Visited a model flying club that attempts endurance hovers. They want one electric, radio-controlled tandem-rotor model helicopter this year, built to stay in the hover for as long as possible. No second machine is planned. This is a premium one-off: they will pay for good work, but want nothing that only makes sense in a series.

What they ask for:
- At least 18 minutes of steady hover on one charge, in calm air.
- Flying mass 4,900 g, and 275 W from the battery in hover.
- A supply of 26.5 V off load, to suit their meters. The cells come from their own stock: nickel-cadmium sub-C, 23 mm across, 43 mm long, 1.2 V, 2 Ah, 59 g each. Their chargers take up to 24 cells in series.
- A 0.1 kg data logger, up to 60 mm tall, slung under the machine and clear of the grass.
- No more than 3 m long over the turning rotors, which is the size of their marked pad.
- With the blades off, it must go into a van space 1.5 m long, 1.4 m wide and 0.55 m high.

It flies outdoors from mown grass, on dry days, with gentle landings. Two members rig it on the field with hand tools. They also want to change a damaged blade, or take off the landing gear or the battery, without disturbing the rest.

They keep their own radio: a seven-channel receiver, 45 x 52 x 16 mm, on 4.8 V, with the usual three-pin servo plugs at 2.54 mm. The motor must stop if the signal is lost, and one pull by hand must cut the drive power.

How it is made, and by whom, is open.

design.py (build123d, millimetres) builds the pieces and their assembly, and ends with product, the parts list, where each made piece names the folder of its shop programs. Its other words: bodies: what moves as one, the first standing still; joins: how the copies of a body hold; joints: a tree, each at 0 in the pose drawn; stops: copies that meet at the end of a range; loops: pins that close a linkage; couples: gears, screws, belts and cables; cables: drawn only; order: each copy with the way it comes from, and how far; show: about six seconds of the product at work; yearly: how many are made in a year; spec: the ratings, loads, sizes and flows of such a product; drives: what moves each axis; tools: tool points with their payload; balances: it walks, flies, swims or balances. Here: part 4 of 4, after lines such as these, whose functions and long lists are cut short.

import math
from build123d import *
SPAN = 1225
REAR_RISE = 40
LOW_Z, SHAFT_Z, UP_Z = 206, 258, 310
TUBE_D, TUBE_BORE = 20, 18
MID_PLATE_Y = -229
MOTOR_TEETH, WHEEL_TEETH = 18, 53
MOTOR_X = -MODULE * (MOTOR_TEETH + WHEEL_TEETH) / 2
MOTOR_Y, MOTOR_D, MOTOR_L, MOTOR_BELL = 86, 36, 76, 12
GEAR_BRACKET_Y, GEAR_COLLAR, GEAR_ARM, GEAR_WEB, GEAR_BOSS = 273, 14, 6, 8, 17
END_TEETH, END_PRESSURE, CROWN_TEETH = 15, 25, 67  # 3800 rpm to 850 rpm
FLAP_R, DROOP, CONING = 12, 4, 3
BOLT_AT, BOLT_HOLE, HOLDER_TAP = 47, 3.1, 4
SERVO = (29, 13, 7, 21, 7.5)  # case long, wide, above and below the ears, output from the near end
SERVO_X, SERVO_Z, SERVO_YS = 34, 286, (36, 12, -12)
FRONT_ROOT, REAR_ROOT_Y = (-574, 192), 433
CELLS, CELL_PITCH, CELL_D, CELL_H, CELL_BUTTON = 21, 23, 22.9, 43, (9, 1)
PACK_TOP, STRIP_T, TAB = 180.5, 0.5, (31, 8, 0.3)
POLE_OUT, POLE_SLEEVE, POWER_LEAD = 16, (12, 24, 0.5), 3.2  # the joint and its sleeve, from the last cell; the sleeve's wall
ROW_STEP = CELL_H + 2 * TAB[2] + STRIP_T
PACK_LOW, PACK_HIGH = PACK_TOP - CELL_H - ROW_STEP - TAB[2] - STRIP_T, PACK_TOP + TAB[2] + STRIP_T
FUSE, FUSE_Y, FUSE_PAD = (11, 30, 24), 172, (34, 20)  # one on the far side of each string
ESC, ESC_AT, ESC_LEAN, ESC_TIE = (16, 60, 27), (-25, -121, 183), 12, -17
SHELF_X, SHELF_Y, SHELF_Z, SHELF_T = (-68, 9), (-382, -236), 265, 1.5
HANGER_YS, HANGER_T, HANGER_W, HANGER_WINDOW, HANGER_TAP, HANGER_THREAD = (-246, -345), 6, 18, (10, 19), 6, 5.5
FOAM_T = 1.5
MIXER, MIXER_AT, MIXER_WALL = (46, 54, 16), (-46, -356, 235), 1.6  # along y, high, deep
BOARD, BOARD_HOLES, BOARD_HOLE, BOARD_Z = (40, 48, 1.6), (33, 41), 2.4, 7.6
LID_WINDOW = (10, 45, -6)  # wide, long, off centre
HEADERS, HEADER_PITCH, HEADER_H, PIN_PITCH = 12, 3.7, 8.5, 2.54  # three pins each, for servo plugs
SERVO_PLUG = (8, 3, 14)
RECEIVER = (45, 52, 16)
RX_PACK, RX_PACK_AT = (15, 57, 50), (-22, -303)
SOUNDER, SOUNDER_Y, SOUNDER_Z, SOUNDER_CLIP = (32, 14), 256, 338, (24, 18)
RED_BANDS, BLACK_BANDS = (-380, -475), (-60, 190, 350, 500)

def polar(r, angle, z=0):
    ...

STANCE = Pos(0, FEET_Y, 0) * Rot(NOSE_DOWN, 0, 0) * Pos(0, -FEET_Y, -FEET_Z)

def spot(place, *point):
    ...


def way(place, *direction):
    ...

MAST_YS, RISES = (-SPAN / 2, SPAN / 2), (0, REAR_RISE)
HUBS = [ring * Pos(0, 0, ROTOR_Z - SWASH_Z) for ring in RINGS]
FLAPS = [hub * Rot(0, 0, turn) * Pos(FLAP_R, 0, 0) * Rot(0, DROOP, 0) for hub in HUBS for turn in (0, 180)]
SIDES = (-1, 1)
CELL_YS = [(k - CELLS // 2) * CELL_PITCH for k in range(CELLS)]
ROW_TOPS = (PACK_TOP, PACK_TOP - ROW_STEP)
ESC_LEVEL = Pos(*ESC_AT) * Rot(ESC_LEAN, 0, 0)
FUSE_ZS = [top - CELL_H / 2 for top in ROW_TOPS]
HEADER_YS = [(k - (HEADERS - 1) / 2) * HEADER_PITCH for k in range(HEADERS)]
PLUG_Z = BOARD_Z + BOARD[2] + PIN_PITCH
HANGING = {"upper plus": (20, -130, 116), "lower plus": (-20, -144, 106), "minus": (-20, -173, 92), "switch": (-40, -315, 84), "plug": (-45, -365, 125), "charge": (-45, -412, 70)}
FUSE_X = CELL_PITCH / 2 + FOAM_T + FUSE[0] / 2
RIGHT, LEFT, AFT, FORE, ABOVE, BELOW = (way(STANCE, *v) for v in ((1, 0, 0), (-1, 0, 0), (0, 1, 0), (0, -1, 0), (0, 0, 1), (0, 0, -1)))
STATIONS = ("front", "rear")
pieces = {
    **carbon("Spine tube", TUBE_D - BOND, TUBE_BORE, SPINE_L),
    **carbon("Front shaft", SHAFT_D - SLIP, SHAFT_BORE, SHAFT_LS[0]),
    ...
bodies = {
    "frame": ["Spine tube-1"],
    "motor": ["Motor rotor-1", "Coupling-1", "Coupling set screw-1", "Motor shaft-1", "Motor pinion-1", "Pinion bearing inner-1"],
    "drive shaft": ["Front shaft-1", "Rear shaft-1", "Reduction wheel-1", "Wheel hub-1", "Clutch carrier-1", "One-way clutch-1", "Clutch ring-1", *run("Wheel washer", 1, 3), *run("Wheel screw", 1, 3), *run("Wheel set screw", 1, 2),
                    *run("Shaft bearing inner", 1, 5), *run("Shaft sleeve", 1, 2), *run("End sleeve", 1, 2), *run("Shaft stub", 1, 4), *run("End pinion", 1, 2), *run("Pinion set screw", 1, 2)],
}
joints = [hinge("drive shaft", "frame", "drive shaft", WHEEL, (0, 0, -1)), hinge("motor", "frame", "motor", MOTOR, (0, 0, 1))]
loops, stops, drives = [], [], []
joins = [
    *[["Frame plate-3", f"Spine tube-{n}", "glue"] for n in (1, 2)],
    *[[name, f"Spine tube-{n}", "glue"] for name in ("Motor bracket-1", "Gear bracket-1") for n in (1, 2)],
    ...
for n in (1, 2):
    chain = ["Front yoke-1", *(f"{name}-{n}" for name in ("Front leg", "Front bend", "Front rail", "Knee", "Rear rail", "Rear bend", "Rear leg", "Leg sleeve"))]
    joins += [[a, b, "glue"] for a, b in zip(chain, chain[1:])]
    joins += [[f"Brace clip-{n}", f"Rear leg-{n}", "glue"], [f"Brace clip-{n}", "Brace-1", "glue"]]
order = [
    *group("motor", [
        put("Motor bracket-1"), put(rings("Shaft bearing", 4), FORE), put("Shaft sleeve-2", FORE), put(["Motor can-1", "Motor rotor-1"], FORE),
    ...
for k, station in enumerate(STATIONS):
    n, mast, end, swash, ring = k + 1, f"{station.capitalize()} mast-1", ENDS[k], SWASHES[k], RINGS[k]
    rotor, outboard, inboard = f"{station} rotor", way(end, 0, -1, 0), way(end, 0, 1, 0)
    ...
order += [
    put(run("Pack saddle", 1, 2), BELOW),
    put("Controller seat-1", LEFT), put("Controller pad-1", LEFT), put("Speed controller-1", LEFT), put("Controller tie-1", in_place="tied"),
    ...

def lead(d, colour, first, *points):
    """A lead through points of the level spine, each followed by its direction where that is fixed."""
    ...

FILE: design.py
def from_header(k, turn, pin=0):
    """From a pin of the mixer's header k, counted from below, through its plug and round a bend to (y, z)."""
    x, y, z = MIXER_AT[0] + PLUG_Z + SERVO_PLUG[2], MIXER_AT[1] + LID_WINDOW[2] + pin * PIN_PITCH, MIXER_AT[2] + HEADER_YS[k]
    return [(MIXER_AT[0] + BOARD_Z + BOARD[2] + HEADER_H, y, z, 1, 0, 0), (x, y, z, 1, 0, 0), (x + 7, y + 7 * turn[0], z + 7 * turn[1], 0, *turn)]


def hanging(name, direction, length, aside=0):
    """Into a plug that hangs on the lead, and out again."""
    return [(*(Vector(HANGING[name]) + Vector(0, aside, 0) + Vector(direction).normalized() * s * length / 2), *direction) for s in SIDES]


def motor_lead(k, colour):
    """One of three, twisted."""
    start = Vector(MOTOR_X + 7.8, MOTOR_Y - MOTOR_L, SHAFT_Z - 7.8)
    end = spot(ESC_LEVEL, 0, ESC[1] / 2, 0)
    line = Edge.make_spline([start, end], [Vector(0, -1, 0), Vector(0, -1, -0.2)])
    points = [line @ (j / 10) + Vector(1, 0, 0).rotate(Axis((0, 0, 0), line % (j / 10)), 120 * k + 60 * j) * (1.5 if j in (0, 10) else 2) for j in range(11)]
    return lead(2.5, colour, (*points[0], 0, -1, 0), *map(tuple, points[1:-1]), (*points[-1], 0, -1, -0.2))


def round_shelf(k, j):
    """From a header round the shelf's front edge and up to the upper tube."""
    return [*from_header(k, (-1, 0)), (-14, SHELF_Y[0] - 8 - 1.5 * j, SHELF_Z), (-2, SHELF_Y[0] - 16 - 1.5 * j, 288 - j)]


def under_tie(y, j, heading):
    return polar(TUBE_D / 2 + 0.65, 7 * j).X, y, UP_Z + 1.3 * j, 0, heading, 0


def loom(j, last, first=RED_BANDS[0]):
    """Aft along the upper tube: tight under each tie, standing off at each fitting."""
    ties = (RED_BANDS[0], *BLACK_BANDS)
    fittings = (*HANGER_YS, MID_PLATE_Y + 5, MOTOR_Y - 5, SOUNDER_Y - 10, GEAR_BRACKET_Y + 5, REAR_ROOT_Y - 25, REAR_ROOT_Y + 8)
    return [under_tie(y, j, 1) if y in ties else (14.5, y, UP_Z + 1.3 * j, 0, 1, 0) for y in sorted(ties + fittings) if first <= y <= last]


def from_controller(x, y, z, heading):
    return (*spot(ESC_LEVEL, x, y, z), *way(ESC_LEVEL, *heading))


def from_pole(row, side, x=0):
    """From a pole tab out through its sleeve: minus in front, plus behind."""
    z = ROW_TOPS[row] - (side > 0) * (CELL_H + TAB[2]) + TAB[2] + POWER_LEAD / 2
    return [(x, side * (CELL_YS[-1] + out), z, 0, side, 0) for out in (POLE_OUT, POLE_SLEEVE[1] + 1)]


def backward(points):
    return [(*p[:3], *(-v for v in p[3:])) for p in points[::-1]]


def at_fuse(row, side, heading):
    return FUSE_X, FUSE_Y + side * FUSE[1] / 2, FUSE_ZS[row], 0, heading, 0


SERVO_TAIL, SERVO_LOW = SERVO_X + SERVO[3] - 3, SERVO_Z - SERVO[4]
POLE_Y, ESC_LOW, ESC_FRONT = CELL_YS[-1] + POLE_SLEEVE[1], -ESC[2] / 2, -ESC[1] / 2
RECEIVER_END, RX_PACK_LOW, SWITCH_TOP = MIXER_AT[1] + RECEIVER[0] / 2, SHELF_Z - FOAM_T - RX_PACK[2], HANGING["switch"][2] + 4.5
CHARGE_TOP = hanging("charge", (0, -0.5, -1), 15)[0]

# 26.5 V, 10.5 A in hover, 25 A at most: two strings of 21 cells > for each a fuse, 20 A, and a plus plug > speed controller, 50 V 40 A > three leads > motor.
# The strings meet only in the controller: unplugged, each is charged by itself. Their common minus plug is the stop.
# The motor holds 850 rpm down to 22.5 V. The sounder watches the controller's input, and warns at 23 V.
# 4.8 V, 1.3 A, 5 A with all servos stalled: receiver pack > switch, 10 A > lead plug, 10 A > two headers, 3 A each > mixer board > receiver, gyros, six servos.
# No fuse lies in this rail, since the machine would fall with it. The charge plug hangs on the switch.
# Signals: receiver > speed controller, which cuts the motor if they fail; receiver > each gyro > mixer; receiver > mixer for the collective;
# mixer > each servo, whose own potentiometer is its sensor.
cables = [
    *[motor_lead(k, colour) for k, colour in enumerate(("red", "white", "blue"))],
    lead(POWER_LEAD, "red", from_controller(3.3, -22, ESC_LOW, (0, 0, -1)), (-19, -137, 125), (-15, -132, 88), (2, -130, 76), (19, -130, 92),
         *hanging("upper plus", (0, 0, 1), 22), (FUSE_X, -95, FUSE_ZS[0], 0, 1, 0), at_fuse(0, -1, 1)),
    lead(POWER_LEAD, "red", from_controller(-3.3, -22, ESC_LOW, (0, 0, -1)), *hanging("lower plus", (0, 0, -1), 22), (-6, -135, 71), (18, -105, 82),
         (FUSE_X, -50, FUSE_ZS[1], 0, 1, 0), at_fuse(1, -1, 1)),
    *[lead(POWER_LEAD, "red", *from_pole(row, 1), (11, POLE_Y + 11, z - 14, 1, 0, 0.4), (20, POLE_Y - 5, z - 5, 0, -1, 0.2), at_fuse(row, 1, -1)) for row, z in enumerate(FUSE_ZS)],
    lead(POWER_LEAD, "black", from_controller(0, -26, ESC_LOW, (0, 0, -1)), *hanging("minus", (0, 0, -1), 22), (-2, -182, 66), (17, -205, 88), (22, -POLE_Y + 2, 124),
         (13, -POLE_Y - 12, 134, -1, 0, 0.4), *backward(from_pole(1, -1, 1.8))),
    lead(POWER_LEAD, "black", *from_pole(0, -1), (-1, -POLE_Y - 20, PACK_TOP - ROW_STEP / 2, 0, 0, -1), *backward(from_pole(1, -1, -1.8))),
    lead(1.6, "black", *from_header(0, (0, -1), -1), (-22, -365, 193), (-41, -365, 180), *hanging("plug", (0, 0, -1), 25, -0.85), (-44, -359, 92),
         *hanging("switch", (0, 1, 0), 40), (-40, -287, 98), (-38, -290, 160), (RX_PACK_AT[0], -283, RX_PACK_LOW, 0, 0, 1)),
    lead(1.6, "#5a1a1c", *from_header(0, (0, -1)), (-22, -363, 193), (-41, -363, 180), *hanging("plug", (0, 0, -1), 25, 0.85), (-44, -355, 99), (-42, -338, 98), (-40, -330, SWITCH_TOP, 0, 0, -1)),
    *[lead(1.3, colour, *from_header(1, (0, -1), pin)[:2], (-12, y, 208), (-20, y, 190), (-40, y, 176), hanging("plug", (0, 0, -1), 25, y - HANGING["plug"][1])[0])
      for colour, pin, y in (("black", -1, -367.6), ("#5a1a1c", 0, -362.4))],
    lead(1.6, "red", (RX_PACK_AT[0], -287, RX_PACK_LOW, 0, 0, -1), (-38, -293, 160), (-40, -299, SWITCH_TOP, 0, 0, -1)),
    lead(1.6, "red", (-40, -303, SWITCH_TOP, 0, 0, 1), (-42, -314, 112), (-42, -362, 98), *hanging("charge", (0, -0.5, -1), 15)),
    lead(1.3, "black", (-38.4, -303, SWITCH_TOP, 0, 0, 1), (-40.4, -314, 112), (-40.4, -362, 98), (CHARGE_TOP[0] + 1.5, *CHARGE_TOP[1:])),  # the charge plug's minus
    lead(1.3, "white", (-60, RECEIVER_END, 244, 0, 1, 0), (-60, -285, 232), (-45, -255, 196), (-26, -195, 180), *backward([from_controller(0, ESC_FRONT, 6, (0, -1, 0))])),
    lead(1.3, "grey", *from_header(2, (-1, 0)), (-18, -386, 205), (-40, -388, 175), (-45, -345, 141), (-47, -288, 170), (-50, -292, 228), (-52, RECEIVER_END, 238, 0, -1, 0)),
    lead(2, "#c8402e", (-56, RECEIVER_END, 256, 0, 1, 0), (-58, -290, 254), (-58, -270, 222), (-56, -305, 180), (-52, -365, 178), (-50, -391, 215), (-50, -391, 266), (-50, -376, 283, 0, 1, 0)),
    lead(2, "#c8402e", *from_header(3, (1, 0)), (-20, -328, 205), (-34, -298, 192), (-42, -315, 174), (-46, -365, 174), (-40, -392, 215), (-40, -393, 266), (-40, -376, 283, 0, 1, 0)),
    lead(1.6, "white", (-56, RECEIVER_END, 228, 0, 1, 0), (-52, -298, 222), (-48, -272, 212), (-45, -243, 245), (-42, -230, 280), (-40, -252, 303, 0, -1, 0)),
    lead(1.3, "#c8402e", *from_header(4, (1, 0)), (-17, -334, 208), (-36, -300, 180), (-40, -250, 200), (-37, -238, 245), (-34, -214, 275), (-32, -252, 303, 0, -1, 0)),
    lead(2, "#c8402e", (-61, RECEIVER_END, 216, 0, 1, 0), (-64, -312, 208), (-64, -288, 222), (-62, -286, 255), (-57, -290, 276), (-53, -306, 284, 0, -1, 0)),
    lead(1.6, "white", *from_header(5, (-1, 0)), (-34, -410, 244), (-42, -452, 270), (-45, -440, 296), (-46, -400, 316), (-48, -345, 320), (-48, -316, 308, 0, 0, -1)),
    *[lead(1.3, colour, from_controller(3 + j / 2, ESC_FRONT, 9, (0, -1, 0)), (-15, -176 + j / 2, 187), (0, -196 + j / 2, 188), (16, -212 + j / 2, 202), (16, -216 + j / 2, 250, 0, 0, 1),
           (16, -208 + j / 2, 294), (13, -170, UP_Z + 1.3 * j, 0, 1, 0), *loom(j, SOUNDER_Y - 30, BLACK_BANDS[0]), (18, SOUNDER_Y - 15, 322 + j),
           (SOUNDER[1] / 2, SOUNDER_Y, SOUNDER_Z + 3 * j, -1, 0, 0)) for colour, j in (("#5a1a1c", -2), ("black", 2))],
    *[lead(1.3, "#5a1a1c", *round_shelf(6 + j, j + 1), (11, -425, 298), under_tie(RED_BANDS[1], j - 1, -1), (22, -525, 290 - j), (40, -560, 268 - j),
           (SERVO_TAIL, MAST_YS[0] + y + 8, SERVO_LOW - 11 - j), (SERVO_TAIL, MAST_YS[0] + y, SERVO_LOW, 0, 0, 1)) for j, y in enumerate(SERVO_YS)],
    *[lead(1.3, colour, *round_shelf(9 + j, j + 4), (12, -396, 302 + j), *loom(j - 1, SPAN), (24, 550, 322), (44, 575, 362 + j),
           (SERVO_TAIL, MAST_YS[1] + y - 9, SERVO_LOW + REAR_RISE + SERVO[0] + 16 - 2 * j), (SERVO_TAIL, MAST_YS[1] + y, SERVO_LOW + REAR_RISE + SERVO[0], 0, 0, -1))
      for j, (y, colour) in enumerate(zip(SERVO_YS, ("#5a1a1c", "white", "black")))],
]

FINAL_RATIO, FIRST_RATIO = CROWN_TEETH / END_TEETH, WHEEL_TEETH / MOTOR_TEETH
MOTOR_TORQUE = (0.25, 0.45)  # N m, steady and at most
BLADE_PULL, ROTOR_LIFT, MAST_TORQUE = 216, 25, 1.15  # N, N and N m in hover, at 850 rpm and 7.5 degrees of pitch


def flying(turns, coning, front, rear):
    """The rotors so many turns on, with the blades raised from their stops and the six servos set."""
    flaps = {f"{station} flap {j}": coning for station in STATIONS for j in (1, 2)}
    servos = {f"{station} servo {j + 1}": angle for station, angles in zip(STATIONS, (front, rear)) for j, angle in enumerate(angles)}
    return {"front rotor": 360 * turns, **flaps, **servos}


# Servo angles: 4.3 mm of collective for hover, and the swashplate tilted by almost 10 degrees at that height.
HOVER, LEAN_LEFT, LEAN_RIGHT = (21, 21, 21), (33, -2, 33), (9, 50, 9)

# From zero pitch upward a swashplate tilts 10 degrees every way, as far as its servos reach; at its lowest, close to the mast block, it tilts 7.
# A tandem needs no cyclic fore and aft, so the mixer moves servos 1 and 3 of a head together.
AT_REST = flying(0, 0, (0, 0, 0), (0, 0, 0))
PAIRS = [[f"{station} servo {j}" for j in (1, 3)] for station in STATIONS]
for joint in joints:
    if joint["name"] in AT_REST:
        paired = next((pair for pair in PAIRS if joint["name"] in pair), [joint["name"]])
        joint["after"] = {name: value for name, value in AT_REST.items() if name not in paired}

product = {
    "name": "Tandem rotor model helicopter",
    "yearly": 1,
    "pieces": pieces,
    "bodies": bodies,
    "joins": joins,
    "joints": joints,
    "loops": loops,
    "stops": stops,
    "couples": [
        {"follows": "drive shaft", "drive": "front rotor", "ratio": FINAL_RATIO, "between": ["End pinion-1", "Crown gear-1"]},
        {"follows": "rear rotor", "drive": "drive shaft", "ratio": 1 / FINAL_RATIO, "between": ["Crown gear-2", "End pinion-2"]},
        {"follows": "motor", "drive": "drive shaft", "ratio": FIRST_RATIO, "between": ["Motor pinion-1", "Reduction wheel-1"]},
    ],
    "drives": [{"joint": "front rotor", "by": ["Motor can-1", "Motor rotor-1"], "speed": 850 * 6,
                **{key: round(0.9 * torque * FINAL_RATIO * FIRST_RATIO, 1) for key, torque in zip(("rated", "peak"), MOTOR_TORQUE)}}, *drives],
    "tools": [{"on": "Pack strip-2", "at": spot(STANCE, 0, 0, PACK_LOW), "payload_kg": 0.1}],
    "balances": True,
    "cables": cables,
    "order": order,
    "show": [
        {"move": flying(0.5, DROOP, (10, 10, 10), (10, 10, 10)), "seconds": 1.2},  # run up
        {"move": flying(1.5, DROOP + CONING, HOVER, HOVER), "seconds": 1.2, "steady": True},  # lift
        {"move": flying(2.5, DROOP + CONING, LEAN_RIGHT, LEAN_RIGHT), "seconds": 1, "steady": True},  # roll
        {"move": flying(3.5, DROOP + CONING, LEAN_RIGHT, LEAN_LEFT), "seconds": 1, "steady": True},  # yaw
        {"move": flying(4.5, DROOP + CONING, (12, 12, 12), (31, 31, 31)), "seconds": 1, "steady": True},  # nose down
        {"move": flying(5, 0, (0, 0, 0), (0, 0, 0)), "seconds": 1.2},
    ],
    "spec": {"grams": 4900, "volts": 26.5, "watts": 275,
             "loads": [{"on": "Blade bolt-1", "newtons": BLADE_PULL, "way": way(FLAPS[0], 1, 0, 0), "at": spot(FLAPS[0], BOLT_AT, 0, 0)},
                       {"on": "Rotor hub-2", "newtons": ROTOR_LIFT, "way": ABOVE, "at": HUBS[1].position},
                       {"joint": "rear rotor", "newton_metres": MAST_TORQUE}]},
}
